**Hand-over after the customer visit: radio-controlled toy robot with star projector**

The customer packs toys for a large toy company, which reopens prices every year. They want a small indoor robot that looks as if it runs on tracks. It drives by remote control, plays tunes, follows a hand and, at bedtime, throws stars on the ceiling from under a lid on its head. Eyes, ears and tracks light up. The child poses head and arms by hand, and they must stay put.

- Volume: 100,000 sets a year.
- Price: 11 US dollars a set ex works, without AA cells. Expect pressure on it every year.
- Packing: the robot, lid shut, fits a tray 135 wide, 110 deep and 155 mm high.
- Mass: 420 g at most for robot, remote and its cells.
- Driving: at least 0.3 m/s on hard floors, and it turns on the spot.
- Stars: at least 4 m across on a 2.4 m ceiling. The sky turns once in 10 to 15 s.
- Hand following: from 50 to 200 mm.
- Supply: one protected 3.7 V lithium cell, charged by USB-C. 90 minutes of mixed play, about half of it driving.
- Remote: two AA cells, within 90 x 55 x 35 mm. The cells come out only with a tool, and the fastener stays with its cover.
- Abuse, as the customer's lab tests it: 30 N pressed on the head, 67 N on any part that a child can grip, and 0.34 N m on anything that turns.

We have moulding, assembly and test under one roof, and the usual toy-trade suppliers: die casting, printed packaging, rubber, turned parts, electronics, motors, textiles, springs, stamping and decoration.

# The design

**1. What the brief loads**

The robot should take about 280 g of the set's mass, so it weighs 2.75 N. Driving needs little force. The abuse tests are far harder: 67 N sideways at a hand, some 40 mm from the shoulder, is 2.7 N m on a joint the size of a fingertip. The joints and their walls therefore follow the tests, and the drive follows speed and grip.

**2. Tracks that only look like tracks**

Running belts would need two rubber belts with sprockets and tensioners, and would cover the lights. Instead, each pod hides a driven wheel in front and a free roller 54 mm behind it. A fixed, milky PP band lies between two ABS plates, and a strip of blue LEDs shines through it. This serves the price.

The robot steers by the difference in wheel speed, so the rollers must slip sideways. With the mass over the neck, the rollers carry 1.45 N and the wheels 1.3 N.

- Acetal rollers, friction about 0.3: 0.3 x 1.45 x 54 = 23 N mm resists a turn.
- Rubber tyres, friction about 0.8, wheels 42 mm from the middle: 0.8 x 1.3 x 42 = 44 N mm turns it.
- Rubber rollers would resist with 63 N mm, and the robot wouldn't turn on the spot.

**3. A drive longer than its pod is wide**

A 130 motor is 25 mm long, and its gear case adds 8.9, but the band is only 21.2 wide. The motor lies across the pod, with its tail in the hollow leg that joins pod and torso.

Three spur stages of module 0.5 (8:34, 10:40, 10:22) give 37.4:1. At 10,500 rpm the 24 mm tyre runs at 10,500 / 37.4 x π x 0.024 / 60 = 0.35 m/s. The last wheel has only 22 teeth because its axle is 12 mm above the floor. With 40 teeth its case would have a radius of 11.9 mm and nearly touch the floor.

| Drive, each side | Value |
|---|---|
| Torque when running, 0.7 mN m x 37.4 x 0.7 | 18 mN m, or 1.5 N at the tyre |
| Grip of one tyre | 0.5 N |
| Torque when held, 1.5 mN m at the 0.6 A limit | 39 mN m |
| Load on the last gear's tooth, 39 / 5.5 | 7 N |
| Its stress, 7 / (2.6 x 0.5 x 0.3) | about 18 MPa |

Acetal takes that, so no slip clutch is needed. The axle runs in a bearing on each side of the wheel, 7.9 mm apart. With 30 N on the head each wheel carries about 8 N, and the 2 mm steel bends at 8 x 7.9 / 4 / 0.785 = 20 MPa.

**4. A sky without a lens**

A lens projector would add optics and focusing. A punched mask over small, clear LEDs casts its holes directly. The mask is 41 mm across and stands 17.2 above the lamp board; its outermost holes lie 17.5 from the axis. On a 2.4 m ceiling that gives about 2.29 x 17.5 / 17.2 = 2.33 m to each side.

The mask is blackened steel, 0.3 thick, because its smallest holes are 0.6 across. Red, green and blue LEDs stand still inside a turning drum, so no slip ring is needed.

A 3,800 rpm motor must come down to about 5 rpm. Spur stages of 4:1 would take five. A worm (1:40) and two spur stages (10:40 and 10:48) give 768:1 and one turn in 12 s. The worm wheel is the same step gear as in the two drives.

**5. Poses held by rubber**

Five servos would break the price. Neck, shoulders and elbows instead turn on moulded pivots, each braked by an O-ring squeezed by about a fifth of its cord. Two small O-rings brake the lid, which opens by 120 degrees and lies back past centre.

The neck turns 45 degrees each way, and a lug stops it before its ten wires twist far. Each shoulder peg has a flange held between the torso halves and a stop lug. At 0.34 N m the lug takes 0.34 / 0.008 = 42 N on a 10 mm² root, or 4 MPa. 67 N on the hand tips the flange, which then presses on the wall behind it with 67 x (40 + 6.6) / 13.2 = 237 N. In the front shell the lug's groove leaves this wall an overhang of 3 mm. Spread over a quarter of the groove's rim, 15 mm, the load would give 237 x 3 x 6 / (15 x 2.6²) = 42 MPa in a wall 2.6 thick, and ABS yields at about 40. The wall is therefore 3.6 thick, which gives 22 MPa. In the back shell a quarter of the groove's rim is 11 mm, and the wall overhangs by only 0.5 and is 2.6 thick, which gives 10 MPa; 1.3 would give 38. A pull outward presses the flange as hard on the wall outside it. In the front shell this wall is only about 1.5 thick between the groove's corner and the step in the shoulder's cone, and the same sum gives 237 x 3 x 6 / (15 x 1.5²) = 126 MPa. It is still too weak. A 2.6 x 12 screw from inside the peg draws both arm shells together.

**6. A torso that closes from behind**

The speaker, the cell in its sleeve and the main board are stacked behind the chest. The 800 mAh cell measures 25 x 8 x 42. The sleeve keeps the board's pins off the pouch, clamps the speaker and backs the board.

Each leg has a fin with two screws in front and a hook behind. A rail on the back shell slides under the hook as the shell goes on, so the rear of the leg needs no screw. Two infrared emitters and a receiver sit in the collar for hand following.

**7. A remote round two AA cells**

The cells lie side by side and set the size. Ten silicone keys with carbon pills press on the board. The battery door hooks in at one edge, and a captive M2 screw holds the other.

**Making**

- Shells, plates, arms and cases: moulded ABS, with walls of mostly 1.2 to 2 mm. Draft is generally 1 degree on outer faces and about half that on ribs and bosses. The band's openings and the slots for the battery door's tabs, where the mould halves meet, lean 3.5 degrees.
- Gears, worm, rollers and mask drum: moulded acetal.
- Eye lenses: acrylic. Ear rings and projector dome: polycarbonate. Tyres: TPE.
- Mask and battery contacts: stamped. Pins and axles: cold-headed wire, knurled where they are pressed in.
- Keypad: pressed silicone. Boards: routed FR4.
- Bought: motors with suppressors, cell, speaker, switch, USB-C socket, LEDs, receiver, O-rings, screws and insert.

**Assembly and service**

1. Build the pods, arms, projector and head as units.
2. Fit panels, speaker and sensor collar to the front shell. Lay in the arms and pods.
3. Screw in the sleeved cell and the main board. Lay in the head and plug in the leads, among them ten wires from the neck and four from each pod.
4. Slide on the back shell with its port board, and drive four screws.
5. Build the remote, then pair and test.

For service, the same four screws open the torso, and the main leads unplug.

**Check against the brief**

| Target | Verdict |
|---|---|
| Tray 135 x 110 x 155 | Met: 121 wide over the hands, 140 high, 98 deep even with an arm stretched forward |
| 420 g | Met: 370 g with AA cells |
| 0.3 m/s, turns on the spot | Met by calculation: 0.35 m/s, 44 against 23 N mm |
| Stars 4 m across | Met: about 4.7 m; the open lid trims the rear edge to 2.2 m from the middle |
| One turn in 10 to 15 s | Met: 12 s |
| Hand at 50 to 200 mm | To be tested |
| Poses stay put | To be tested |
| 3.7 V cell, USB-C | Met |
| 90 minutes | To be tested: 0.8 Ah / 1.5 h allows 0.53 A; driving half the time takes 0.3 A of it. Head, speaker and light strips take up to 0.51 A, more than the 0.23 A left, so their average must be worked out and held to that |
| Remote 90 x 55 x 35, tool, captive fastener | Met: 76 x 46 x 28.3 over the keys |
| 30 N on the head | To be tested; only the wheel axles are worked out |
| 67 N | Not met by calculation: 126 MPa in the wall outside the shoulder flange; the wall behind it is worked out to 22 MPa, the rest is to be tested |
| 0.34 N m | To be tested; only the shoulder's stop lug is worked out |
| 11 dollars | Not costed; served by wheels in place of belts, hand-posed joints, the lensless projector and the shared step gear |
| 100,000 sets a year | Not shown; needs a sum of mould cavities and cycle times |

If a wall on either side of the shoulder flange or the peg gave way at 67 N, a child could tear out an arm and be left with broken edges and small pieces. The wall behind the flange is worked out to about half the yield of ABS, the peg and its screw must still be worked out. The wall outside the flange, as drawn, would yield when the arm is pulled outward, and must be made stronger before release. Samples must then show that all of them hold.

Weak spots I accept:
- The pods clear the floor by 2 mm, so carpet will drag on them.
- Driving without a pause empties the cell in about 80 minutes, before any lights.

design.py (build123d, millimetres) builds the pieces and their assembly, and ends with product, the parts list, where each made piece names the folder of its shop programs. Its other words: bodies: what moves as one, the first standing still; joins: how the copies of a body hold; joints: a tree, each at 0 in the pose drawn; stops: copies that meet at the end of a range; couples: gears, screws, belts and cables; rolls: how it runs on the floor; cables: drawn only; order: each copy with the way it comes from, and how far; show: about six seconds of the product at work; along: threaded on before the wire is fixed; beside: lies by the product; yearly: how many are made in a year; spec: the ratings, loads, sizes and flows of such a product; drives: what moves each axis; tools: tool points with their payload. Part 1 of 4:

FILE: design.py
"""Star-projecting toy robot on two wheeled pods, with its remote control. It faces -y; its left side is +x."""

from functools import cache
from math import acos, asin, atan2, copysign, cos, degrees, hypot, pi, radians, sin, sqrt, tan

from build123d import *


# ---- Moulding and screws
WALL = 2.0  # head and torso shells
DRAFT = 1.0
BOSS_DRAFT = 0.6
SHUT_OFF = 3.5  # the lean of an opening's edge, where the halves of its mould shut on each other
GATE_ROOM = 0.5  # left for the stub of a gate, where it lies on a fitted face
INSIDE_R, OUTSIDE_R, ROOT_R = 0.6, 1.8, 0.3  # where thin walls meet, and at the roots of ribs and bosses
LIP_H = 1.2  # lip between two half shells
SCREW_D, PILOT_D, CLEAR_D = 2.0, 1.6, 2.3  # thread-forming screws
BOSS_D, WELL_D, WELL_BOSS_D, WELL_FLOOR = 4.0, 4.3, 6.4, 1.5
PIN_D, PRESS_D, RUN_D = 2.0, 1.98, 2.15  # steel pins, the bores that their knurls bite into, and greased running bores
PLAY, END_PLAY = 0.2, 0.1  # on the diameter of a moulded pivot, and at each face of a gear
NECK_RING, SHOULDER_RING, ELBOW_RING, LID_RING = (16, 1), (10, 1.5), (6, 1), (2, 1)  # O-rings that hold a pose by friction: bore and cord
SQUEEZE = 0.18  # of their cord
RING_LEAD_L, RING_LEAD_ANGLE = 0.9, 18  # lead-in of a bore that takes an O-ring, to ISO 3601-2
BOARD_T = 1.0

# ---- Head: a body of revolution, as radius and height
HEAD_LINE = [(9.5, 76.2), (18, 76.7), (26, 78), (32.5, 81.6), (36.3, 87), (38, 94), (38.2, 100), (37.4, 107.5), (35.3, 115.5), (32.4, 122), (27.5, 128.3), (20.5, 133), (11, 135.8), (0, 136.6)]
SEAM_Z, SEAM_SLOPE = 122.0, 1.5  # the lid's seam falls to front and back
RIM_R, GROOVE_R, GROOVE_Z = 29.3, 30.9, (117.3, 120.1)  # groove that holds the projector
NECK_R, NECK_BORE_R, NECK_FLANGE_R, NECK_FLANGE_Z = 8.0, 6.2, 10.5, (71.4, 72.9)
NECK_LUG_W, NECK_LUG_R, NECK_LUG_Z, NECK_TURN, NECK_RING_Z = 3.0, 14.0, 69.2, 45, 74.5
HEAD_SCREWS = [(29, 111), (-29, 111), (14, 83), (-14, 83)]
HEAD_VENTS = [(11.5, 105.5), (20, 99.5), (11.5, 93.5)]  # length, height
EYE_X, EYE_Y, EYE_Z, EYE_R, EYE_TURN = 20.4, -31.2, 100.0, 11.3, 28
BEZEL_SKIRT_L, BEZEL_SKIRT_T, BEZEL_SKIRT_ANGLE = 2.8, 1.2, 38  # at its outer side each bezel runs back into the window, and hides what lies behind
IRIS_R, LENS_R, LENS_SEAT, LENS_T = 7.9, 8.85, 2.2, 1.2
EYE_BOARD_Y, EYE_BOARD_SIZE, EYE_SCREW_X = -18.2, (56, 17), 5.6
EYE_LUGS, CUP_LUG_T, BEZEL_LUG_T, EYE_BOARD_GAP = [(-1, 13.8), (-1, -13.8)], 1.6, 1.3, 0.4  # each eye is screwed to the face, clear of the board
VISOR_R, VISOR_DEPTH, BROW_Z, NOSE_Z, SOCKET_R, SOCKET_DEPTH = 13.5, 0.5, 115.0, 96.2, 12.6, 0.8
WINDOW_LAND, SOCKET_LAND, VISOR_LAND = (-18.0, 9.7), (-17.4, 10.4), (-16.4, 11.0)  # y and radius of the lands that blunt these edges on the head's flanks
MOUTH_Z, MOUTH_SIZE, MOUTH_SEAT_Y = 90.0, (9, 2.8), -34.0
EAR_Z, EAR_R, EAR_X, EAR_RING_R, EAR_CAP_R, EAR_STEP = 95.5, 11.2, 41.3, 7.0, 4.1, 1.4
EAR_FLANGE_X, EAR_LED_X = (38.3, 39.6), 30.8
CREST_LINE = [(-36.3, 124), (-32.5, 129.5), (-24, 135.8), (-13, 139.2), (0, 140), (13, 139.3), (24, 135.7), (33, 128.5), (37, 121)]
CREST_W, CREST_TRAY = 17.4, (5.2, -33.6, -12)  # the tray between the crest's rails: half width, front, back
CREST_BEAK = [(-32.9, 121), (-36.7, 123.6)]  # the crest's front is cut back to the seam
HINGE_Y, HINGE_Z, KNUCKLE_R, HINGE_W, HINGE_LUG_R = 34.6, 119.6, 2.4, 25.0, 2.9
LID_PIN_L = 9  # each pin is knurled into its lug, flush with its face
LID_OPEN, LID_GAP, SILL = 120, 0.12, (38.3, 116.3)  # the open lid lies past centre on the sill's outer edge
HINGE_LUG_X = CREST_W / 2 + 0.2  # the inner face of the head's two lugs
KNUCKLE_X = HINGE_LUG_X - (1 - SQUEEZE) * LID_RING[1] + 0.04  # the knuckle's end, where an O-ring brakes it

# ---- Torso: rows of height, half width, depth in front of and behind the seam
TORSO_ROWS = [(17.5, 18, 15, 12.5), (18.4, 21.3, 20.5, 16), (20.6, 23.6, 24.7, 18.2), (25, 25.8, 28.6, 19.4), (32, 27.8, 31.6, 20), (42, 29.6, 33, 20.3),
              (53, 30.6, 32.7, 20.3), (62, 30.6, 30.8, 20), (68, 29.7, 27.3, 19), (72.5, 27.8, 22.6, 17.2), (75, 25.2, 17.8, 15), (76, 21, 13, 12.5)]
TORSO_FULL = {-1: 2.8, 1: 4.0}  # fullness of the front and back sections; 2 is an ellipse
TORSO_TOP = TORSO_ROWS[-1][0]
COLLAR_X, COLLAR_Z = 24.2, 64.4  # it passes between the walls behind the pegs' flanges
SENSOR_Z, SENSOR_X, SENSOR_BOARD_Y, SENSOR_BOARD_SIZE = 68.2, 11.0, -16.0, (38, 6.6)
SENSOR_SCREW_X = 16.2
CHEST_Z, CHEST_SIZE, PANEL_DEPTH = 51.9, (27.6, 12.2), 1.0
CHEST_PIP_AT, CHEST_PIP_Y = (11, 55.5), -29.7  # the panel is gated on a pip behind it, which stands in a hole of the shell
GRILLE, GRILLE_END_Y = [(-11.4, 31.3, 1), (-11, 16), (11, 16), (11.4, 31.3, 1)], -16.0  # it wraps under the belly
GRILLE_SLOTS, GRILLE_SLOT_SIZE, BLIND_SLOT_Z = [26.6, 24.4, 22.2], (15.5, 1.0), 20.2
SILL_FALL = 22  # of the window behind the grille
SCOOP_FOOT = (15, 26.5)
SCOOP = [(30, 64.2), (23.8, 61.8), (19.6, 58), (16.6, 51.5), (15.2, 42), (14.8, 33), SCOOP_FOOT, (15.2, 23)]  # a scoop's inner edge
SCOOP_RIDGE = [(12, -28, 26.8), (15, -26.6, 26.5), (18.6, -24.5, 27), (22.6, -22.5, 31.5), (25.8, -21, 42), (27.6, -19, 54), (27.6, -17.2, 63.4), (27.4, -16.4, 66)]  # its outer edge, as x, y, z
SCOOP_BEVEL = 45  # the wall under that edge turns outward, square to the flank
SCOOP_DEPTH, SCOOP_BACKING = 0.6, [(14.4, 27.5), (33, 27.5), (33, 63), (14.4, 63)]  # behind each scoop the wall is made up to its full thickness
PACK_Y = (20.5, 25.5)
PACK_ROOT = [(17.5, 20.3, 3), (26, 62, 3), (18, 71.2, 2)]
PACK_FACE = [(12, 22.5, 3), (21, 60.5, 3), (19, 63, 1)]
PACK_SLOTS = [(25, 46.7), (22, 38), (18, 29.4)]  # length, height
PORT_X, PORT_Z, PORT_BOARD_Y, CHARGE_LAMP = 10.5, 64.6, 17.2, (-3.4, 60.6)
USB_H, USB_PLUG_SIZE = 7.5, (12.8, 6.9)  # upright USB-C receptacle; room for a plug of 12.35 x 6.5
PORT_BOARD_Z, PORT_BOARD_W, PORT_SCREWS = (48.8, 68.3), 34, [(0, 65), (-11, 55)]
PORT_RESTS = [(15, 50.2), (0.5, 50.2)]  # posts behind its two sockets
UPPER_SCREW, COLLAR_LUG_T, COLLAR_LUG_R = (21.5, 59), 2.5, 2.3
HIP_SCREWS, HIP_FIN_Y = [(17.5, 27.6), (17.5, 36)], (-13.6, -11.2)
HIP_RAIL_X, HIP_RAIL_Z, HIP_RAIL_LEAD = 19.2, 21.6, 3  # inner face, top and lead-in of a rail on the back shell's belly
HOOK_Y, HOOK_X, HOOK_Z, HOOK_PLAY = (4, 11), 16.5, (20.3, 24), 0.15  # the rear of each leg is hooked over that rail, under the screw well
HOOK_RIB_Y, HOOK_RIB_Z = 5.2, (22.3, 23.4)  # inside the leg, a rib ties the hook to the rear wall
SPEAKER_Y, SPEAKER_Z = -26.0, 40.5
CELL_SIZE, CELL_GUARD, CELL_Z, PAD_SIZE = (25, 8, 42), (23.5, 3.6, 4.5), 42.8, (20, 2, 24)  # the guard is the cell's protection board
HOLDER_W, HOLDER_WALL, HOLDER_LUG_R, PAD_SQUEEZE = 28.2, 1.3, 2.4, 0.6  # sleeve round the cell
BOARD_RESTS = [(24, 24), (24, 29.4), (5, 59.8)]  # ribs on the sleeve that back the main board: length, height
MAIN_BOARD_Y, MAIN_BOARD_Z, MAIN_BOARD_T, MAIN_SCREW = -5.1, 48.5, 1.6, (16.4, 51)
MAIN_BOARD = [(13.4, -25.5, 1.5), (13.4, -17.3, 1), (19, -17.3, 1.5), (19, 19, 1.5)]

# ---- Arms
SHOULDER_Z, SHOULDER_X, PEG_D = 60.5, 37.5, 10.4
SHOULDER_CONE = [(12.9, 27), (12.5, 31.6, 1), (10.6, 32.4), (10.2, 33.6, 0.6), (9.2, 34), (8.3, 35.4, 0.5), (7.2, 35.7), (6.8, 37.4, 0.6), (0, 37.7)]
PEG_FLANGE_X, PEG_FLANGE_R, PEG_LUG, PEG_KEY = (28.8, 31.3), 6.8, (5.0, 9.0), (6.4, 1.8)
SEAT_WALL = {-1: 3.6, 1: 2.6}  # behind the peg's flange, in the front shell with its deep groove and in the back shell
PEG_SCREW_D, PEG_SCREW_L, PEG_SCREW_X, PEG_BORE, ARM_BOSS_D = 2.6, 12, 39.6, 5.4, 5.8  # from inside the peg, through both shells of the arm
SHOULDER_RING_X, ELBOW_RING_X = 33.3, 2.2  # the second from the forearm's middle
ARM_X, ARM_SPLIT_X, ARM_OUT_X, ARM_WALL = 41.5, 44.7, 54.5, 2.0
ARM = [(-14.8, 6.8, 1.2), (-16.3, -8.2, 1.2), (9.2, -9.2, 8.6), (9.2, 9.5, 8.6)]
ARM_CROWN = [(ARM_OUT_X, -2.5, 30), (49.4, 12)]  # the outer face draws in toward the shoulder
ARM_PITCH, HAND_PITCH, SHOULDER_SWING, ELBOW_SWING = 35, 16, 180, 90
ELBOW, PIVOT_D, PIVOT_SPLIT_X = (-10, -1.2), 6.4, 47.7
FOREARM_X, FOREARM_W, FOREARM_R, FOREARM_L, WRIST_DROP = 48.55, 7.4, 5.0, 16, 3.4
WRIST_X, WRIST_R, HAND_H, THUMB_H = 2.6, 4.5, 11.4, 6.6
HAND = [(-2, -22, 1), (-2, -25.6), (5.2, -25.6, 1), (7.8, -28, 1), (8.8, -35, 1), (6.2, -39.2, 1), (0.3, -39.2, 0.8), (0.3, -42.5, 1), (8, -42.5, 1), (12.2, -36, 1), (10.8, -25.5, 1), (7.5, -22, 1)]
THUMB = [(-1.2, -22.6), (-5.1, -27, 1), (-5.1, -34, 0.8), (-2.1, -34, 0.8), (-2.1, -28.4, 1), (1, -25)]

# ---- Pods: y from the pod's middle, x as on the left side
POD_Y = -1.5
POD_CIRCLES = [(-37.3, 10.7, 8.7), (37.3, 10.7, 8.7), (9, 28.4, 16), (-9, 28.4, 16)]
POD_IN_X, POD_OUT_X, BAND_X, BAND_SHOWN_X = 31.0, 59.4, (34.9, 56.1), (36.0, 55.0)
PLATE_T, PLATE_BORDER, BAND_INSET, BAND_T = 1.5, 3.0, 1.0, 1.3
BAND_GATE_AT = (10, 3.75)  # on the band's edge; the inner plate has a pocket for its stub
TREAD_PITCH, TREADS, NOSE_TREADS = 7.0, 5, (40, 80)  # the last in degrees round the nose
HIP_LAND = [(0, 20.3), (-9.3, 20.6, 14), (-16.6, 26, 10), (-19.8, 32), (-19.8, 33.6), (0, 33.9)]  # it blunts the front shell's edge behind each leg
LEG_X, LEG_HALF, LEG_Z, LEG_WALL, LEG_NOTCH_Z = 21.8, 17.5, 5.2, 1.4, (31, 34.5)
WHEEL_Y, WHEEL_R, WHEEL_X, RIM_D = 27.0, 12.0, (38.1, 45.6), 19.0
POD_SCREWS = [(-21.6, 31), (21.6, 31), (0, 9.6)]
STRIP_SIZE, STRIP_T, STRIP_AT, STRIP_SLOPE = (21, 8.5), 0.8, (-15.5, 32.1), 44
LEAD_HOLE = (10.5, 32.6)  # for the strip's leads
HUB_Y, HUB_Z, HUB_D = 36.0, 11.2, 10.5

# ---- Gearing: teeth as (wheel, pinion)
MODULE, TOOTH_SHIFT, BACKLASH, ROOT_ROUND = 0.5, 0.4, 0.1, 0.12
MOTOR_TEETH, FIRST_TEETH, STEP_TEETH, AXLE_TEETH, MASK_TEETH = 8, (34, 10), (40, 10), 22, 48
GEAR_W, GEAR_GAP = 2.6, 0.3
GEAR_X, GEAR_SLOPE = 48.3, 35  # face of the drive motor, and the rise of the line of shafts
STEP_AT = MODULE * (AXLE_TEETH + STEP_TEETH[1]) / 2
FIRST_AT = STEP_AT + MODULE * (STEP_TEETH[0] + FIRST_TEETH[1]) / 2
MOTOR_AT = FIRST_AT + MODULE * (FIRST_TEETH[0] + MOTOR_TEETH) / 2
DRIVE_RATIO = FIRST_TEETH[0] / MOTOR_TEETH * STEP_TEETH[0] / FIRST_TEETH[1] * AXLE_TEETH / STEP_TEETH[1]
CASE_WALL, CASE_H, GEAR_LEVEL = 1.2, 7.7, 1.8
CASE_SCREWS, CASE_EARS = [(35.4, 5.2), (35.4, -5.2)], [(43.7, 0), (27, -13.6), (27, 13.6)]
AXLE_L, ROLLER_PIN_L, GEAR_PIN_L, STAR_PIN_L = 20, 13, 10, 16
AXLE_COLLAR = (3.2, 0.8)  # the wheel is pressed on up to it, and the gear until it is flush with the axle's end

# ---- Projector
WORM_Y, WORM_Z, WORM_D, WORM_MESH_X = 21.7, 94.0, 4.6, 15.3
STAR_MOTOR_X, STAR_MOTOR_SIZE, STAR_SHAFT_D = 3.6, (15.5, 12, 18.6), 1.5  # 030 can
WORM_WHEEL_AT = (WORM_MESH_X, WORM_Y - WORM_D / 2 - MODULE * (STEP_TEETH[0] / 2 - TOOTH_SHIFT))
STAR_RATIO = STEP_TEETH[0] * STEP_TEETH[0] / STEP_TEETH[1] * MASK_TEETH / STEP_TEETH[1]
STAR_FLOOR_Z, STAR_ROOF_Z = 88.0, 101.5
STAR_GEAR_GAP = 0.8  # between the two wheels, with room for the stub of the upper one's gate
STAR_SCREWS, LAMP_SCREWS, MASK_SCREWS = [(-12, -11.6), (-18.4, 13), (28, 15.6)], [(0, 6.8), (0, -6.8)], [(17.4, 0), (-17.4, 0)]
PEDESTAL_D, LAMP_BOARD_D, RING_Z = 19, 21, 103.1  # the mask's carrier turns on the pedestal, under the rim of the lamp board
LAMP_BOARD_Z = RING_Z + GEAR_W + END_PLAY
BOWL_Z, BOWL_R, BOWL_WALL, BOWL_SCREW_R, BOWL_SCREW_ANGLES = 110.0, 22.9, 1.2, 19.2, (10, 70, 130)
MASK_Z, MASK_D, MASK_T = 124.0, 41, 0.3
SKY_R, SKY_HOLES, STAR_RADII, DOT_SIZES = (5.6, 17.6), 56, (1.7, 1.3), (0.9, 0.6)  # stars and dots round the moon
DOME_R, DOME_TOP = 28.8, 133.0

# ---- Remote: x across, y up its face, z out of its face from the seam; its scale is the least that holds two AA cells
REMOTE_AT, REMOTE_TURN = (35, -73), -10
REMOTE_LOBE, REMOTE_WAIST = (18.4, -1.2, 19.6), (-16.2, 18.2)
REMOTE_FRONT, REMOTE_BACK, REMOTE_WALL = 8.5, 18.0, 1.6
PAD_X, PAD_R, PAD_BAR, PAD_RING_R, PAD_DISH_R, PAD_RING_H = 19.7, 6.6, 2.2, 12.5, 9.3, 1.3
TOP_KEY_Y, PILL_Y, PILL_SIZE, LOW_KEY_AT, LOW_KEY_SIZE, LAMP_Y = 11.2, (0, -6.2), (9.2, 3.9), (16.8, -15.4), (11.4, 3.6), 4.8
REMOTE_SCREWS = [(33.2, -1), (-33.2, -1), (20.3, 19.3), (-20.3, 19.3)]
REMOTE_BOARD_Z, REMOTE_BOARD_SCREWS, MAT_T = 1.6, [(9.5, 10.5), (-9.5, 10.5), (0, -11.8)], 0.8
KEY_PROUD, KEY_TRAVEL, CARBON_D, CARBON_T = 1.6, 1.0, 2.5, 0.5  # a conductive pill lies under each key
SKIRT_REACH, SKIRT_RISE, SKIRT_T = 0.75, 1.0, 0.35  # the cone on which a key stands; it snaps through when pressed
BAY_SIZE, BAY_Y, BAY_ROOF_Z, BAY_WALL, DOOR_T, DOOR_SCREW_Y = (54.6, 29.4), -0.6, -1.8, 1.2, 1.4, 17.3
DOOR_HEAD, DOOR_NECK, DOOR_THREAD_L, DOOR_EYE_D = (3.5, 1.3), (1.45, 5), 3, 1.7  # captive M2 screw: its thread is wound once through the door's eye, which then holds its neck
DOOR_EAR_D, DOOR_EAR_T, INSERT_D, INSERT_L = 5.6, 2.6, 3.0, 4  # M2 brass insert
AA_D, AA_L, CONTACT_T, CONTACT_W = 14.3, 50.3, 0.38, 8  # IEC R6 cell
CONTACT_LOW, CONTACT_LIP, TAIL_W, TAIL_L, TAIL_BEND_R = -4.0, 0.7, 3, 2.2, 0.35  # each plate slides in behind lips, and its tail is bent over behind the bay
CONTACT_GUARD = 0.7  # the lips stand so far before the plate; the plus pip of an IEC R6 cell is 1.0 long at least

# ---- Drive motor, size 130
DC_MOTOR_D = 20.1  # can diameter
DC_MOTOR_FLATS = [15.1]  # thickness over the can's flats; none if it is round
DC_MOTOR_BODY = 25  # length of the can and its end cap
DC_MOTOR_CAP = 5  # length of the end cap
DC_MOTOR_TABS = 3  # length of the terminals behind it
DC_MOTOR_SHAFT = 2  # shaft diameter, round
DC_MOTOR_SHAFT_L = 7  # shaft's end from the front
DC_MOTOR_BOSS = 6.1  # boss round the shaft, diameter
DC_MOTOR_BOSS_H = 1.6  # boss height
DC_MOTOR_SCREWS = []  # threads in the front from the middle, along x; none if it is clamped
DC_MOTOR_THREAD = 0  # their thread
DC_MOTOR_VENTS = []  # cooling windows in the can, height; none if closed

# ---- Loudspeaker
SPEAKER_D = 28  # outside diameter
SPEAKER_H = 5  # depth over all
SPEAKER_RIM = 2  # width of the gasket on the rim
SPEAKER_RIM_H = 0.6  # gasket thickness
SPEAKER_TRAY = 2.6  # basket depth, rim to floor
SPEAKER_FLOOR = 22  # diameter of the basket's floor
SPEAKER_CUP = 13.5  # magnet cup diameter
SPEAKER_VENT = 2.2  # vents in the floor

CUT, KEEP = Mode.SUBTRACT, Mode.INTERSECT
SIDES = (1, -1)


# ======== Drafted features. Along "x" an outline is given in (y, z), along "y" in (x, z), along "z" in (x, y).

def spot(axis, u, v, w):
    return Vector(*{"x": (w, u, v), "y": (u, w, v), "z": (u, v, w)}[axis])


def polar(r, angle, at=(0, 0)):
    return at[0] + r * cos(radians(angle)), at[1] + r * sin(radians(angle))


def rect(u0, u1, v0, v1, r=0):
    return [(u0, v0, r), (u1, v0, r), (u1, v1, r), (u0, v1, r)]


def pad(at, size, r=None):
    """A rectangle about its middle; without r its ends are round."""
    return rect(at[0] - size[0] / 2, at[0] + size[0] / 2, at[1] - size[1] / 2, at[1] + size[1] / 2, min(size) / 2 if r is None else r)


def both(half):
    """A symmetric outline from the corners of one half."""
    return [*half, *((-c[0], *c[1:]) for c in reversed(half))]


def handed(corners, side):
    return [(side * c[0], *c[1:]) for c in corners]


def swung(corners, angle, at=(0, 0)):
    c, s = cos(radians(angle)), sin(radians(angle))
    return [(at[0] + p[0] * c - p[1] * s, at[1] + p[0] * s + p[1] * c, *p[2:]) for p in corners]


def wrapped(circles):
    """The corners of a band drawn tight round circles, which are listed anticlockwise."""
    normals = [atan2(b[1] - a[1], b[0] - a[0]) - acos((a[2] - b[2]) / hypot(b[0] - a[0], b[1] - a[1])) for a, b in zip(circles, circles[1:] + circles[:1])]
    turns = [(normals[k] - normals[k - 1]) % (2 * pi) for k in range(len(circles))]
    return [(*polar(c[2] / cos(t / 2), degrees(n - t / 2), c), c[2]) for c, n, t in zip(circles, normals, turns)]


def outline(place, corners, grow=0.0):
    """A closed wire through corners (u, v, radius), set out by grow; place turns u, v into a point."""
    points = [Vector(c[0], c[1]) for c in corners]
    way = copysign(1, sum(a.cross(b).Z for a, b in zip(points, points[1:] + points[:1])))
    runs = []
    for k, (point, corner) in enumerate(zip(points, corners)):
        before, after = (point - points[k - 1]).normalized(), (points[(k + 1) % len(points)] - point).normalized()
        turn = atan2(before.cross(after).Z, before.dot(after))
        point += (before + after).normalized().cross(Vector(0, 0, way)) * (grow / cos(turn / 2))
        r = max(corner[2] + grow * way * copysign(1, turn), 0.1) if len(corner) > 2 and corner[2] else 0
        reach = r * tan(abs(turn) / 2)
        runs.append([place(p.X, p.Y) for p in (point - before * reach, point + (after - before).normalized() * (r / cos(turn / 2) - r), point + after * reach)])
    edges = []
    for (start, middle, end), following in zip(runs, runs[1:] + runs[:1]):
        edges += [Edge.make_three_point_arc(start, middle, end)] if (end - start).length > 1e-6 else []
        edges += [Edge.make_line(end, following[0])] if (following[0] - end).length > 1e-6 else []
    return Wire(edges)


def lofted(axis, *levels):
    """A straight-sided loft through levels of (corners, height, grow)."""
    return Solid.make_loft([outline(lambda u, v: spot(axis, u, v, w), corners, grow) for corners, w, grow in levels], ruled=True)


def block(axis, corners, a, b, draft=0.0, grow=0.0):
    """An outline extruded from a to b; it widens toward b by the draft."""
    if not draft:
        return Solid.extrude(Face(outline(lambda u, v: spot(axis, u, v, a), corners, grow)), spot(axis, 0, 0, b - a))
    return lofted(axis, (corners, a, grow), (corners, b, grow + abs(b - a) * tan(radians(draft))))


def rod(axis, at, d, a, b, draft=0.0):
    """A round boss or hole, d across at a; it widens toward b by the draft."""
    plane = Plane(spot(axis, at[0], at[1], a), z_dir=spot(axis, 0, 0, b - a))
    if not draft:
        return Solid.make_cylinder(d / 2, abs(b - a), plane)
    return Solid.make_cone(d / 2, d / 2 + abs(b - a) * tan(radians(draft)), abs(b - a), plane)


def spun(axis, at, corners):
    """A profile of (radius, height, corner radius) revolved about an axis."""
    face = Face(outline(lambda r, w: spot(axis, at[0], at[1] + r, w), corners))
    return Solid.revolve(face, 360, Axis(spot(axis, at[0], at[1], 0), spot(axis, 0, 0, 1)))


def post(axis, at, d, tip, root, draft):
    """A round boss, d across at its tip, with a fillet where it stands on its wall."""
    r, sunk = d / 2 + abs(root - tip) * tan(radians(draft)), root + copysign(0.2, root - tip)
    return spun(axis, at, [(0, tip), (d / 2, tip), (r, root, ROOT_R), (r + ROOT_R, root), (r + ROOT_R, sunk), (0, sunk)])


def rib(axis, corners, tip, root, draft, grow=0.0, r=ROOT_R):
    """A rib or wall, with a fillet where it stands on another."""
    with BuildPart() as footed:
        add([block(axis, corners, tip, root, draft, grow), block(axis, corners, root, root + copysign(0.2, root - tip), grow=grow + r + 0.4)])
        fillet([edge for face in footed.faces() for wire in face.inner_wires() for edge in wire.edges()], r)
    return footed.part


def sided(corners, side):
    """A profile about x for the left or the right side."""
    return [(c[0], side * c[1], *c[2:]) for c in corners]


def half_space(side):
    return block("y", rect(-70, 70, 0, 150), 0, side * 70)


def pilot(axis, at, a, b, d=PILOT_D):
    """The pilot hole of a thread-forming screw, with its lead-in at a."""
    way = copysign(1, b - a)
    return spun(axis, at, [(0, a), (d / 2 + 0.3, a), (d / 2, a + way * 0.4), (d / 2 - 0.012 * abs(b - a), b), (0, b)])


def bore(axis, at, d, a, b):
    """The bore for a pin or shaft, with its lead-in at a."""
    return spun(axis, at, [(0, a), (d / 2 + 0.3, a), (d / 2, a + copysign(0.4, b - a)), (d / 2, b), (0, b)])


def well(axis, at, a, b):
    """A screw's clearance hole through the floor at a, and the well for its head out to b."""
    way = copysign(1, b - a)
    floor = a + way * WELL_FLOOR
    return spun(axis, at, [(0, a - way * 0.2), (CLEAR_D / 2, a - way * 0.2), (CLEAR_D / 2, floor), (WELL_D / 2, floor), (WELL_D / 2 + abs(b - floor) * tan(radians(BOSS_DRAFT)), b), (0, b)])


def ring_groove(axis, at, w, shaft_d, ring):
    """The groove at w in which two half shells squeeze an O-ring on to a shaft."""
    r, half = shaft_d / 2 + (1 - SQUEEZE) * ring[1], 0.62 * ring[1]
    return spun(axis, at, [(0, w - half - 0.1), (r, w - half), (r, w + half), (0, w + half + 0.1)])


def edges_at(part, axis, w):
    """The edges that lie at w on the axis."""
    along = spot(axis, 0, 0, 1)
    return [edge for edge in part.edges() if all(abs(along.dot(edge @ k) - w) < 1e-3 for k in (0, 0.5, 1))]


def seam_face(body):
    return max(body.faces().filter_by(Plane.XZ), key=lambda face: face.area)


def seam_lip(body):
    """The lip of a rear half shell; body(depth, side) is the shell's form, set in by depth."""
    return Solid.extrude(seam_face(body(WALL / 2, 1)), (0, -LIP_H, 0)) - Solid.extrude(seam_face(body(WALL - 0.08, 1)), (0, -LIP_H, 0))


def seam_rebate(body):
    return Solid.extrude(seam_face(body(WALL / 2 - 0.08, 1)), (0, -LIP_H - 0.15, 0))


# ======== Head

@cache
def head_curve(depth):
    line = Edge.make_spline([(r, 0, z) for r, z in HEAD_LINE], [(1, 0, 0.06), (-1, 0, 0)])
    points = [line @ (k / 24) + (line % (k / 24)).cross(Vector(0, depth, 0)) for k in range(25)]
    return Edge.make_spline([*points[:-1], (0, 0, points[-1].Z)], [line % 0, line % 1])


@cache
def head_body(depth, side):
    """The head's form set in by depth: its front half (-1), its rear half (1) or the whole (0)."""
    curve = head_curve(depth)
    foot = Vector(0, 0, (curve @ 0).Z - 0.4)
    face = Face(Wire([curve, Edge.make_line(curve @ 1, foot), Edge.make_line(foot, curve @ 0)]))
    return Solid.revolve(face.rotate(Axis.Z, {1: 0, -1: 180, 0: 90}[side]), 180 if side else 360, Axis.Z).clean()


def over_seam(lift=0.0):
    fall = 60 * tan(radians(SEAM_SLOPE))
    return block("x", [(-60, SEAM_Z + lift - fall), (0, SEAM_Z + lift), (60, SEAM_Z + lift - fall), (60, 160), (-60, 160)], -60, 60)


def ear_boss(side):
    return spun("x", (0, EAR_Z), sided([(0, 33), (EAR_R + 0.3, 33), (EAR_R - 0.1, EAR_X - 1.7, 1.2), (EAR_RING_R + 1.2, EAR_X), (0, EAR_X + 0.4)], side))


def ear_step(side, way):
    """A crescent at the ear's root; the front one (way -1) ends a little above the middle."""
    step = spun("x", (way * EAR_STEP, EAR_Z), sided([(0, 33), (EAR_R + 0.1, 33), (EAR_R - 0.1, EAR_X - 3, 0.5), (0, EAR_X - 2.6)], side))
    return step & block("y", rect(-45, 45, 80, EAR_Z + 4 if way < 0 else 110), 0, way * 15, -DRAFT)


def ear_seat(side):
    """The hollow of an ear, with the groove for the ring's flange."""
    a, b = EAR_FLANGE_X
    return spun("x", (0, EAR_Z), sided([(0, 31), (9.6, 31), (9.4, a - 1.5), (6.5, a - 1.3), (6.5, a - 0.05), (8.9, a + 0.05), (8.9, b), (EAR_RING_R + 0.1, b + 0.1), (EAR_RING_R + 0.1, 44), (0, 44)], side))


def head_bore():
    return rod("z", (0, 0), 2 * NECK_BORE_R, 65, 80)


def head_half(side, bosses):
    """A half shell with its neck, ears, projector groove and seam; the bosses stand in its room."""
    low, high = GROOVE_Z
    with BuildPart() as room:
        add(head_body(WALL, side))
        add(spun("z", (0, 0), [(RIM_R, low - 1.3), (40, low - 2.2), (40, 140), (0, 140), (0, 125), (RIM_R, 125), (RIM_R, high + 0.05), (GROOVE_R, high), (GROOVE_R, low + 0.05), (RIM_R, low)]), mode=CUT)
        add(bosses, mode=CUT)
    with BuildPart() as half:
        add(head_body(0, side))
        add(spun("z", (0, 0), [(0, NECK_FLANGE_Z[0] - 0.4), (NECK_FLANGE_R, NECK_FLANGE_Z[0]), (NECK_FLANGE_R, NECK_FLANGE_Z[1] - 0.1), (NECK_R, NECK_FLANGE_Z[1]), (NECK_R, 77), (0, 77)]) & half_space(side))
        if side > 0:
            add([seam_lip(head_body) & block("y", handed(rect(19, 50, 70, EAR_Z - EAR_R - 0.8), s), 1, -3) for s in SIDES])
        else:
            add([seam_rebate(head_body) & block("y", handed(rect(18.8, 50, 70, EAR_Z - EAR_R - 0.6), s), 1, -3) for s in SIDES], mode=CUT)
        add([(ear_boss(s) & half_space(side)) + ear_step(s, side) for s in SIDES])
        add(room.part, mode=CUT)
        add([over_seam(), ear_seat(1), ear_seat(-1), head_bore()], mode=CUT)
    return half.part


def visor():
    """The goggle-shaped field round the eyes."""
    low = degrees(asin((EYE_Z - NOSE_Z) / VISOR_R))
    at = lambda side, angle: Vector(side * polar(VISOR_R, angle, (EYE_X, EYE_Z))[0], -5, polar(VISOR_R, angle, (EYE_X, EYE_Z))[1])
    edges = [Edge.make_three_point_arc(at(s, 81), at(s, -30), at(s, 180 + low)) for s in SIDES]
    edges += [Edge.make_line(at(1, 180 + low), at(-1, 180 + low)), Edge.make_three_point_arc(at(1, 81), (0, -5, BROW_Z), at(-1, 81))]
    return Solid.extrude(Face(Wire(edges)), (0, -40, 0))


def face_windows():
    return [*(rod("y", (s * EYE_X, EYE_Z), 2 * EYE_R + 0.4, -40, -15, DRAFT) for s in SIDES), block("y", pad((0, MOUTH_Z), MOUTH_SIZE), -42, -30, grow=0.05)]


def eye_land(side, y, r):
    """It takes off the feather edge that a cut along y leaves at the outer side of an eye."""
    return rod("x", (y - r, EYE_Z + 0.4), 2 * r, side * (EYE_X + 6), side * 40)


def lid_notch():
    return block("y", rect(-3, 3, GROOVE_Z[1] - 0.2, SEAM_Z + 2), -28.5, -40, DRAFT)


EYE_BACK_Y = EYE_BOARD_Y - EYE_BOARD_GAP
EYE_SCREWS = [(s * (EYE_X + x), EYE_Z + z) for s in SIDES for x, z in EYE_LUGS]


@cache
def make_face_shell():
    posts = [*((at, 0, 9) for at in HEAD_SCREWS), *(((s * EYE_SCREW_X, EYE_Z), EYE_BOARD_Y, 8) for s in SIDES), *((at, EYE_BACK_Y - CUP_LUG_T - BEZEL_LUG_T, 5.7) for at in EYE_SCREWS)]
    bosses = [*(rod("y", at, BOSS_D, y, -40, BOSS_DRAFT) for at, y, _ in posts), block("y", pad((0, MOUTH_Z), (13, 5.6), 1), MOUTH_SEAT_Y + 0.6, -40, DRAFT)]
    with BuildPart() as face:
        add(head_half(-1, bosses))
        add(visor() + [eye_land(s, *VISOR_LAND) for s in SIDES] - head_body(VISOR_DEPTH, -1), mode=CUT)
        for s in SIDES:  # a socket round each eye, and grooves from it to the chin and the brow
            groove = lambda low, high: block("y", rect(s * (EYE_X + 0.4) - 0.3, s * (EYE_X + 0.4) + 0.3, low, high), -12, -40, 0.6)
            add(rod("y", (s * EYE_X, EYE_Z), 2 * SOCKET_R, -12, -40, BOSS_DRAFT) + eye_land(s, *SOCKET_LAND) - head_body(SOCKET_DEPTH, -1), mode=CUT)
            add(groove(70, EYE_Z) - head_body(0.35, -1), mode=CUT)
            add(groove(EYE_Z - VISOR_R - 0.4, EYE_Z + VISOR_R - 0.3) - head_body(SOCKET_DEPTH + 0.2, -1), mode=CUT)
        add([*face_windows(), *(eye_land(s, *WINDOW_LAND) for s in SIDES), lid_notch()], mode=CUT)
        add(block("y", rect(-3, 3, GROOVE_Z[0] + 0.02, sum(GROOVE_Z) / 2 + 0.2), -30, -32.4), mode=CUT)  # notch for the projector's key
        add([pilot("y", at, y, y - deep) for at, y, deep in posts], mode=CUT)
    return face.part


def lug_bore(side):
    return bore("x", (HINGE_Y, HINGE_Z), PRESS_D, side * HINGE_W / 2, side * KNUCKLE_X) + rod("x", (HINGE_Y, HINGE_Z), PRESS_D + 0.6, side * HINGE_W / 2, side * 70)


def head_wells():
    return [well("y", at, 0, 42) for at in HEAD_SCREWS]


def head_vents():
    return [block("y", pad((0, z), (length, 2)), 33.5, 41) for length, z in HEAD_VENTS]


def hinge_notch():
    return block("y", rect(-HINGE_LUG_X, HINGE_LUG_X, SILL[1] + 0.1, 130), HINGE_Y - KNUCKLE_R - 0.2, 45, DRAFT)


@cache
def make_rear_head_shell():
    with BuildPart() as rear:
        add(head_half(1, [rod("y", at, WELL_BOSS_D, 0, 40, BOSS_DRAFT) for at in HEAD_SCREWS]))
        top = HINGE_Z + HINGE_LUG_R  # the lugs stand on a sill that is blended into the head
        lugs = block("x", [(30, 108), (34, 108), (36.4, 112.4, 6), (SILL[0], 114, 1), (SILL[0], HINGE_Z - 1, 4), (HINGE_Y + 2.2, top - 0.05, 2.7), (HINGE_Y - 2, top + 0.05, 2), (30, HINGE_Z - 0.5)], -20, 20)
        between = over_seam() & block("z", rect(-HINGE_LUG_X, HINGE_LUG_X, 20, 45), 100, 130)
        add((lugs & block("y", rect(-HINGE_W / 2, HINGE_W / 2, 100, 130), 39, 29, BOSS_DRAFT)) - [rod("z", (0, 0), 2 * GROOVE_R + 1.6, 100, 130), head_body(WALL / 2, 1) - over_seam(-6.6), between])
        add(hinge_notch(), mode=CUT)
        add([lug_bore(s) for s in SIDES], mode=CUT)
        add(block("y", rect(-NECK_LUG_W / 2, NECK_LUG_W / 2, NECK_LUG_Z, NECK_FLANGE_Z[1] - 0.3), NECK_LUG_R, NECK_BORE_R - 1, BOSS_DRAFT) - head_bore())  # stop lug
        add([*head_vents(), *head_wells()], mode=CUT)
    return rear.part


def crest(depth=0.0):
    """The crest over the lid, set in by depth."""
    top = Edge.make_spline([(-20, y - copysign(depth, y) * abs(y) / 37, z - depth) for y, z in CREST_LINE])
    a, b = top @ 0 + Vector(0, -0.2, -6), Vector(-20, (top @ 1).Y + 0.1, 118)
    side = Face(Wire([top, Edge.make_line(top @ 1, b), Edge.make_line(b, a), Edge.make_line(a, top @ 0)]))
    half = CREST_W / 2 - depth
    return Solid.extrude(side, (40, 0, 0)) & block("y", both([(half, 117), (half - 0.9, 142)]), -45, 45)


def knuckle_bore(side):
    """With the room for the O-ring."""
    at = (HINGE_Y, HINGE_Z)
    return bore("x", at, RUN_D, side * KNUCKLE_X, side * (HINGE_W / 2 - LID_PIN_L - 0.3)) + rod("x", at, LID_RING[0] + 2.4 * LID_RING[1], side * KNUCKLE_X, side * 70)


def under_beak():
    (y, z), tip = CREST_BEAK
    return block("x", [(y, z), tip, (-60, tip[1]), (-60, z)], -CREST_W, CREST_W)


@cache
def make_lid():
    half, front, back = CREST_TRAY
    with BuildPart() as ridge:
        add(crest())
        fillet([e for e in ridge.edges() if e.length > 60 and e.center().Z > 130], 0.9)
        add([block("z", rect(-half, half, front, back, 0.8), 124.5, 142, 2) - head_body(-0.4, 0), under_beak()], mode=CUT)
    with BuildPart() as lid:
        add([head_body(0, 0), ridge.part])
        add(over_seam(LID_GAP), mode=KEEP)
        add(block("x", rect(HINGE_Y - KNUCKLE_R + 0.03, HINGE_Y + KNUCKLE_R - 0.03, HINGE_Z, SEAM_Z - 0.75), -KNUCKLE_X, KNUCKLE_X))
        add(rod("x", (HINGE_Y, HINGE_Z), 2 * KNUCKLE_R, -KNUCKLE_X, KNUCKLE_X))
        add([head_body(WALL, 0), crest(WALL) & block("z", rect(-10, 10, back + WALL + 0.5, 31), 118, 140, -DRAFT)], mode=CUT)
        add(block("z", rect(-2.9, 2.9, CREST_BEAK[0][0] + 0.05, -31), SEAM_Z + 0.3, GROOVE_Z[1] - 0.1))  # tab in the rim's notch
        add([knuckle_bore(s) for s in SIDES], mode=CUT)
    return lid.part


def sheared(shape):
    """An eye piece, drawn about y behind a square face, with that face turned outward."""
    return shape.transform_geometry(Matrix([[1, 0, 0, 0], [tan(radians(EYE_TURN)), 1, 0, 0], [0, 0, 1, 0], [0, 0, 0, 1]]))


EYE_DEPTH = EYE_BACK_Y - EYE_Y
BEZEL_DEPTH = EYE_DEPTH - CUP_LUG_T


def eye_lugs(root, back, thickness):
    """The two screw lugs of a bezel or a light cup, from that radius outward."""
    lugs = [[(x + 3.4, copysign(root, z)), (x + 2.4, z + copysign(2.1, z), 2.2), (x - 2.4, z + copysign(2.1, z), 2.2), (x - 3.4, copysign(root, z))] for x, z in EYE_LUGS]
    return [block("y", lug, back, back - thickness) - rod("y", at, CLEAR_D, 0, 20) for lug, at in zip(lugs, EYE_LUGS)]


@cache
def make_eye_bezel():
    end, inner = BEZEL_DEPTH + BEZEL_SKIRT_L, EYE_R - BEZEL_SKIRT_T
    skirt = spun("y", (0, 0), [(inner, BEZEL_DEPTH), (EYE_R + 0.05, BEZEL_DEPTH), (EYE_R, end), (inner + 0.05, end)])
    with BuildPart() as bezel:
        add(sheared(spun("y", (0, 0), [(EYE_R - 0.05, 0, 1.2), (IRIS_R + 1.3, 0, 0.8), (IRIS_R, 1.3), (IRIS_R, LENS_SEAT), (LENS_R + 0.15, LENS_SEAT), (LENS_R + 0.7, 22), (EYE_R + 0.5, 22)])))
        add(block("y", rect(-20, 20, -20, 20), BEZEL_DEPTH, 40), mode=CUT)
        add(skirt & block("y", [(0, 0), *(polar(2 * EYE_R, s * BEZEL_SKIRT_ANGLE) for s in SIDES)], BEZEL_DEPTH, end, -DRAFT))
        add(eye_lugs(LENS_R + 1.1, BEZEL_DEPTH, BEZEL_LUG_T))
    return bezel.part


@cache
def make_eye_lens():
    back = LENS_SEAT + LENS_T
    with BuildPart() as lens:
        with BuildSketch():
            with BuildLine():
                RadiusArc((0, 0.2), (IRIS_R - 0.15, 1.4), -25.6)
                Polyline((IRIS_R - 0.15, 1.4), (IRIS_R - 0.1, LENS_SEAT), (LENS_R, LENS_SEAT), (LENS_R, back), (IRIS_R - 1.3, back), (IRIS_R - 1.4, 2.6))
                RadiusArc((IRIS_R - 1.4, 2.6), (0, 1.7), 23.9)
                Line((0, 1.7), (0, 0.2))
            make_face()
        add(sheared(revolve(axis=Axis.Y, mode=Mode.PRIVATE).solid()))
        add(block("y", rect(-5, 5, LENS_R - GATE_ROOM + 0.1, 10), -5, 10), mode=CUT)  # flat for the gate
    return lens.part


@cache
def make_light_cup():
    with BuildPart() as cup:
        add(spun("y", (0, 0), [(3.1, EYE_DEPTH), (LENS_R + 0.15, EYE_DEPTH), (LENS_R - 0.1, -3), (LENS_R - 1.1, -3), (LENS_R - 1.4, EYE_DEPTH - 1.2, 1), (3.1, EYE_DEPTH - 1.2)]))
        add(sheared(block("y", rect(-12, 12, -12, 12), LENS_SEAT + LENS_T + 0.03, -20)), mode=CUT)
        add(eye_lugs(LENS_R - 1.2, EYE_DEPTH, CUP_LUG_T))
    return cup.part


@cache
def make_mouth():
    with BuildPart() as mouth:
        add(block("y", pad((0, MOUTH_Z), MOUTH_SIZE), MOUTH_SEAT_Y + 0.6, -39, -0.6))
        add(head_body(0.3, -1), mode=KEEP)
        add(block("y", pad((0, MOUTH_Z), (12, 5), 1), MOUTH_SEAT_Y + 0.6, MOUTH_SEAT_Y + 1.7))  # flange
    return mouth.part


@cache
def make_ear_ring():
    a, b = EAR_FLANGE_X
    seat = EAR_LED_X + 1
    with BuildPart() as ring:  # about x, with a socket for a 5 mm LED
        add(spun("x", (0, 0), [(2.7, seat), (3.7, seat), (3.85, a + 0.05), (8.7, a + 0.05), (8.7, b), (EAR_RING_R, b), (EAR_RING_R - 0.05, EAR_X + 0.5, 0.8), (EAR_CAP_R + 0.05, EAR_X + 1.3),
                               (EAR_CAP_R + 0.05, EAR_X - 0.4), (0, EAR_X - 0.4), (0, b + 0.1), (2.53, b + 0.1), (2.58, seat + 0.3)]))
        add(block("x", rect(-5, 5, -10, GATE_ROOM - 8.7), a, b), mode=CUT)  # flat for the gate
        add(rod("x", (0, 0), 2.2, EAR_X - 0.4 - GATE_ROOM, EAR_X, 10), mode=CUT)  # pocket behind the cap's gate
    return ring.part


@cache
def make_ear_cap():
    with BuildPart() as cap:
        add(spun("x", (0, 0), [(0, EAR_X - 0.4), (EAR_CAP_R, EAR_X - 0.4), (EAR_CAP_R, EAR_X + 1.2, 0.5), (EAR_CAP_R - 1.1, EAR_X + 1.2), (EAR_CAP_R - 1.4, EAR_X + 0.8), (0, EAR_X + 1)]))
    return cap.part


# ======== Torso

def torso_section(z, w, d, side, tilt):
    """Half an oval, w to each side and d deep, whose flanks lean in from the seam and whose plane tilts, for draft."""
    power, lean = 2 / TORSO_FULL[side], tan(radians(1.5)) * d
    turns = [pi / 2 * (1 - cos(pi * k / 200)) for k in range(201)]
    fine = [Vector((w - lean * abs(sin(t)) ** power) * copysign(abs(cos(t)) ** power, cos(t)), side * d * round(abs(sin(t)), 12) ** power, z + tilt * d * round(abs(sin(t)), 12) ** power) for t in turns]
    path = Wire.make_polygon(fine, close=False)
    ways = [Vector(-lean, way * side * d, way * tilt * d).normalized() * (path.length / 14) for way in (1, -1)]
    curve = Edge.make_spline([fine[0], *(path @ (k / 14) for k in range(1, 14)), fine[-1]], ways, parameters=list(range(15)), scale=False)
    return Wire([curve, Edge.make_line(fine[-1], fine[0])])


@cache
def torso_body(depth, side):
    """The torso's form set in by depth: its front half (-1) or its rear half (1)."""
    lines = [Edge.make_spline([(row[1], row[k], row[0]) for row in TORSO_ROWS], parameters=[0, 6, 11, 17, 25, 35, 46, 55, 62, 69, 75, 81]) for k in (2, 3)]
    fine = [[line.position_at(k / 400) for k in range(401)] for line in lines]
    front, mine = fine[0], fine[side > 0]
    low, high = TORSO_ROWS[0][0], TORSO_TOP
    sections = []
    for k in range(0, 401, 20):
        share = (front[k].Z - low) / (high - low)
        z = low + depth + share * (high - low - 2 * depth)
        if depth > 0:
            inside = lambda points, size: min(size(p) - sqrt(max(depth ** 2 - (p.Z - z) ** 2, 0)) for p in points if abs(p.Z - z) <= depth + 1e-6)
            w, d = inside(front, lambda p: p.X), inside(mine, lambda p: p.Y)
        else:
            w, d = front[k].X - depth, min(mine, key=lambda p: abs(p.Z - front[k].Z)).Y - depth
        sections.append(torso_section(z, w, d, side, (1 - 2 * share) * tan(radians(1.5))))
    return Solid.make_loft(sections)


def shoulder_cone(side):
    return spun("x", (0, SHOULDER_Z), sided([(0, 27), *SHOULDER_CONE], side))


def shoulder_seat(side):
    """The peg's bearing, and the grooves for its flange and its O-ring."""
    a, b = PEG_FLANGE_X
    r, swing = (PEG_D + PLAY) / 2, hypot(PEG_LUG[0] / 2, PEG_LUG[1]) + 0.3
    seat = spun("x", (0, SHOULDER_Z), sided([(0, a - SEAT_WALL[-1] - 0.2), (5, a - SEAT_WALL[-1] - 0.2), (5, a - 0.15), (swing, a), (swing, b), (r, b + 0.15), (r, 40), (0, 40)], side))
    return seat + ring_groove("x", (0, SHOULDER_Z), side * SHOULDER_RING_X, PEG_D, SHOULDER_RING)

def shoulder_pads(way):
    """They thicken the wall of the front (-1) or the back shell (1) behind the grooves for the pegs' flanges."""
    return [block("y", handed(rect(PEG_FLANGE_X[0] - SEAT_WALL[way], 33, SHOULDER_Z - 13, SHOULDER_Z + 13), s), 0, way * 20, BOSS_DRAFT) for s in SIDES]


def leg_outline(corner=1):
    y, z, r = POD_CIRCLES[2]
    top = z + r - PLATE_BORDER
    return both([(LEG_HALF, LEG_Z, corner), (LEG_HALF, top - 3.2, corner), (y + 3.4, top, 6)])


def hip_notch(side):
    """The leg's outline, with draft toward the seam."""
    corners = [(y + POD_Y, z, r) for y, z, r in leg_outline()]
    drafted = handed([(LEG_X - 0.5, 0), (LEG_X - 0.05, -25), (45, -25), (45, 25), (LEG_X - 0.05, 25)], side)
    return block("x", [*corners[:3], (0, corners[2][1] - corners[3][0] * tan(radians(SHUT_OFF))), *corners[3:]], side * (LEG_X - 1), side * 40, grow=0.3) & block("z", drafted, 0, 50)


def hip_rail(side):
    """It slides under the leg's hook as the back shell goes on."""
    corners = handed(rect(HIP_RAIL_X, LEG_X + 1, TORSO_ROWS[0][0], HIP_RAIL_Z), side)
    return lofted("y", (corners, 0, -0.6), (corners, HIP_RAIL_LEAD, -0.08), (corners, HOOK_Y[1] + 1, 0.02))


def hook_room(side):
    """It is kept free where the belly rises toward the back."""
    return block("y", handed(rect(HOOK_X, LEG_X, HOOK_Z[0], HIP_SCREWS[0][1]), side), HOOK_Y[1] + 2 * HOOK_PLAY, 0, BOSS_DRAFT, HOOK_PLAY)


def neck_seat(side):
    """A pad under the roof, on which the neck's flange runs."""
    return block("y", rect(-NECK_FLANGE_R, NECK_FLANGE_R, NECK_FLANGE_Z[1] + 0.25, TORSO_TOP), 0, side * 30, BOSS_DRAFT)


def neck_bore():
    return rod("z", (0, 0), 2 * NECK_R + PLAY, 68, 80) + ring_groove("z", (0, 0), NECK_RING_Z, 2 * NECK_R, NECK_RING)


def collar_field(grow, below=0):
    """Its sides run on so far below the collar."""
    slant = 1.5 / (80 - COLLAR_Z)
    return block("y", both([(COLLAR_X + 0.5 + below * slant, COLLAR_Z - below, 1), (COLLAR_X - 1, 80)]), -40, 2, 0.6, grow)


def collar_room(depth=WALL + 0.1):
    """Behind the collar's wall; with its floor the collar's two ribs fall toward their lugs."""
    front = -29
    return block("x", [(front, COLLAR_Z), (0, COLLAR_Z + front * tan(radians(SHUT_OFF))), (0, TORSO_TOP), (front, TORSO_TOP)], -40, 40) & torso_body(depth, -1)


def scoop(side):
    """What lies between the scoop's inner edge and its ridge."""
    back, front, lean = -12, -36, tan(radians(SCOOP_BEVEL))

    def beside(points, x, slant):
        edge = Edge.make_spline([(side * u, back, z) for u, z in points])
        closing = Wire.make_polygon([edge @ 1, (side * x, back, points[-1][1]), (side * x, back, points[0][1]), edge @ 0], close=False)
        return Solid.extrude(Face(Wire([edge, *closing.edges()])), (side * slant * (back - front), front - back, 0))

    ridge = [(x + (y - back) * lean, z) for x, y, z in SCOOP_RIDGE]
    return beside(SCOOP, 40, 0) & beside(ridge, -20, lean)


def chest_field(grow=0.0):
    return block("y", pad((0, CHEST_Z), CHEST_SIZE, 3), -25, -40, grow=grow)


def grille_field(grow=0.0):
    return block("y", GRILLE, GRILLE_END_Y + grow, -40, grow=grow)


def sound_window():
    """Behind the grille; its sill falls toward the front, so that it leaves no feather edge in the belly."""
    half, top, sill, back, deep = GRILLE_SLOT_SIZE[0] / 2 + 0.4, GRILLE_SLOTS[0] + 1, GRILLE_SLOTS[-1] + 1.2, -17, 15
    return lofted("y", (rect(-half, half, sill, top, 1), back, 0), (rect(-half, half, sill - deep * tan(radians(SILL_FALL)), top, 1), back - deep, deep * tan(radians(SHUT_OFF))))


HOLDER_FRONT = SPEAKER_Y + SPEAKER_H
CELL_Y = HOLDER_FRONT + HOLDER_WALL + PAD_SIZE[1] - PAD_SQUEEZE
HOLDER_BACK = CELL_Y + CELL_SIZE[1] + HOLDER_WALL
HOLDER_LUG_Y = HIP_FIN_Y[1]
CELL_FOOT, CELL_SHOULDER = CELL_Z - CELL_SIZE[2] / 2, CELL_Z + CELL_SIZE[2] / 2 - CELL_GUARD[2]


@cache
def make_front_shell():
    posts = [(s * x, z, y) for s in SIDES for x, z, y in ((*UPPER_SCREW, -COLLAR_LUG_T), (*MAIN_SCREW, HOLDER_LUG_Y), *((*at, HIP_FIN_Y[0]) for at in HIP_SCREWS))]
    gussets = [(*UPPER_SCREW, -PEG_D / 2), (*MAIN_SCREW, HOLDER_LUG_Y), *((*at, HIP_FIN_Y[0]) for at in HIP_SCREWS)]  # from the posts to the side walls
    with BuildPart() as ring:  # speaker seat, open toward the grille
        add(spun("y", (0, SPEAKER_Z), [(12.3, -36), (12.5, SPEAKER_Y), (SPEAKER_D / 2 + 0.1, SPEAKER_Y), (SPEAKER_D / 2 + 0.15, SPEAKER_Y + 2), (15.2, SPEAKER_Y + 2), (15.4, -36)]))
        add(block("y", rect(-9.6, 9.6, 20, 34), -37, -20, DRAFT), mode=CUT)
    with BuildPart() as room:
        add(torso_body(WALL, -1))
        add([block("y", handed(SCOOP_BACKING, s), -3, -40, BOSS_DRAFT) - torso_body(WALL + SCOOP_DEPTH, -1) for s in SIDES], mode=CUT)
        add([block("x", HIP_LAND, s * (LEG_X - 2), s * (LEG_X - 0.05)) for s in SIDES])
        add([ring.part, *shoulder_pads(-1), *(rod("y", (x, z), BOSS_D, y, -36, BOSS_DRAFT) for x, z, y in posts)], mode=CUT)
        add([block("y", handed(rect(x, 32, z - 0.6, z + 0.6), s), y - 0.3, -36, BOSS_DRAFT) for s in SIDES for x, z, y in gussets], mode=CUT)
        add([block("y", handed(rect(9.2, 10.4, 17, CELL_FOOT - 0.25), s), CELL_Y + CELL_SIZE[1], -36, BOSS_DRAFT) for s in SIDES], mode=CUT)  # the cell stands on these ribs
    with BuildPart() as front:
        add(torso_body(0, -1))
        add(seam_rebate(torso_body) - block("z", rect(-40, 40, -5, 5), SHOULDER_Z - 13.4, 90), mode=CUT)
        add([scoop(s) - torso_body(SCOOP_DEPTH, -1) for s in SIDES], mode=CUT)
        add([block("y", handed(rect(SCOOP_FOOT[0], SCOOP_FOOT[0] + 0.6, 15, SCOOP_FOOT[1] + 0.5), s), -8, -40, 0.6) - torso_body(0.35, -1) for s in SIDES], mode=CUT)  # creases from the scoops down the belly
        stub = block("y", rect(-1.5, 1.5, 15, 20), GRILLE_END_Y + 0.1 + GATE_ROOM, GRILLE_END_Y - 1)  # room for the grille's gate, under the belly
        add([field - torso_body(PANEL_DEPTH, -1) for field in (chest_field(0.1), grille_field(0.1) + stub)], mode=CUT)
        add([shoulder_cone(s) & half_space(-1) for s in SIDES])
        add(room.part, mode=CUT)
        add([collar_field(0.05), sound_window(), rod("y", CHEST_PIP_AT, 2.4, -29, -33), *(cut(s) for s in SIDES for cut in (shoulder_seat, hip_notch))], mode=CUT)
        add([pilot("y", (x, z), y, y - 7.5) for x, z, y in posts], mode=CUT)
    return front.part


def pack(depth):
    """The raised pack on the back, set in by depth."""
    return lofted("y", (both(PACK_ROOT), 0, 0.45 - depth), (both(PACK_ROOT), PACK_Y[0] - depth / 3, -depth), (both(PACK_FACE), PACK_Y[1] - depth, -depth / 3))


def back_windows():
    return [*(block("y", pad((0, z), (length, 3.4)), 21, 28) for length, z in PACK_SLOTS),
            block("y", pad((-PORT_X, PORT_Z), (9.4, 3.6)), 19, 28),  # USB-C receptacle, shell 8.94 x 3.16
            block("y", pad((PORT_X, PORT_Z), (5.2, 3), 0.3), 19, 28), block("y", pad((PORT_X, PORT_Z), (9, 4.8), 0.3), 19, PORT_BOARD_Y + 4.6), rod("y", CHARGE_LAMP, 1.6, 21, 28)]


TORSO_SCREWS = [(s * x, z, y) for x, z, y in ((*UPPER_SCREW, 0), (*HIP_SCREWS[0], HIP_FIN_Y[1])) for s in SIDES]


def torso_wells():
    return [well("y", (x, z), y, 30) for x, z, y in TORSO_SCREWS]
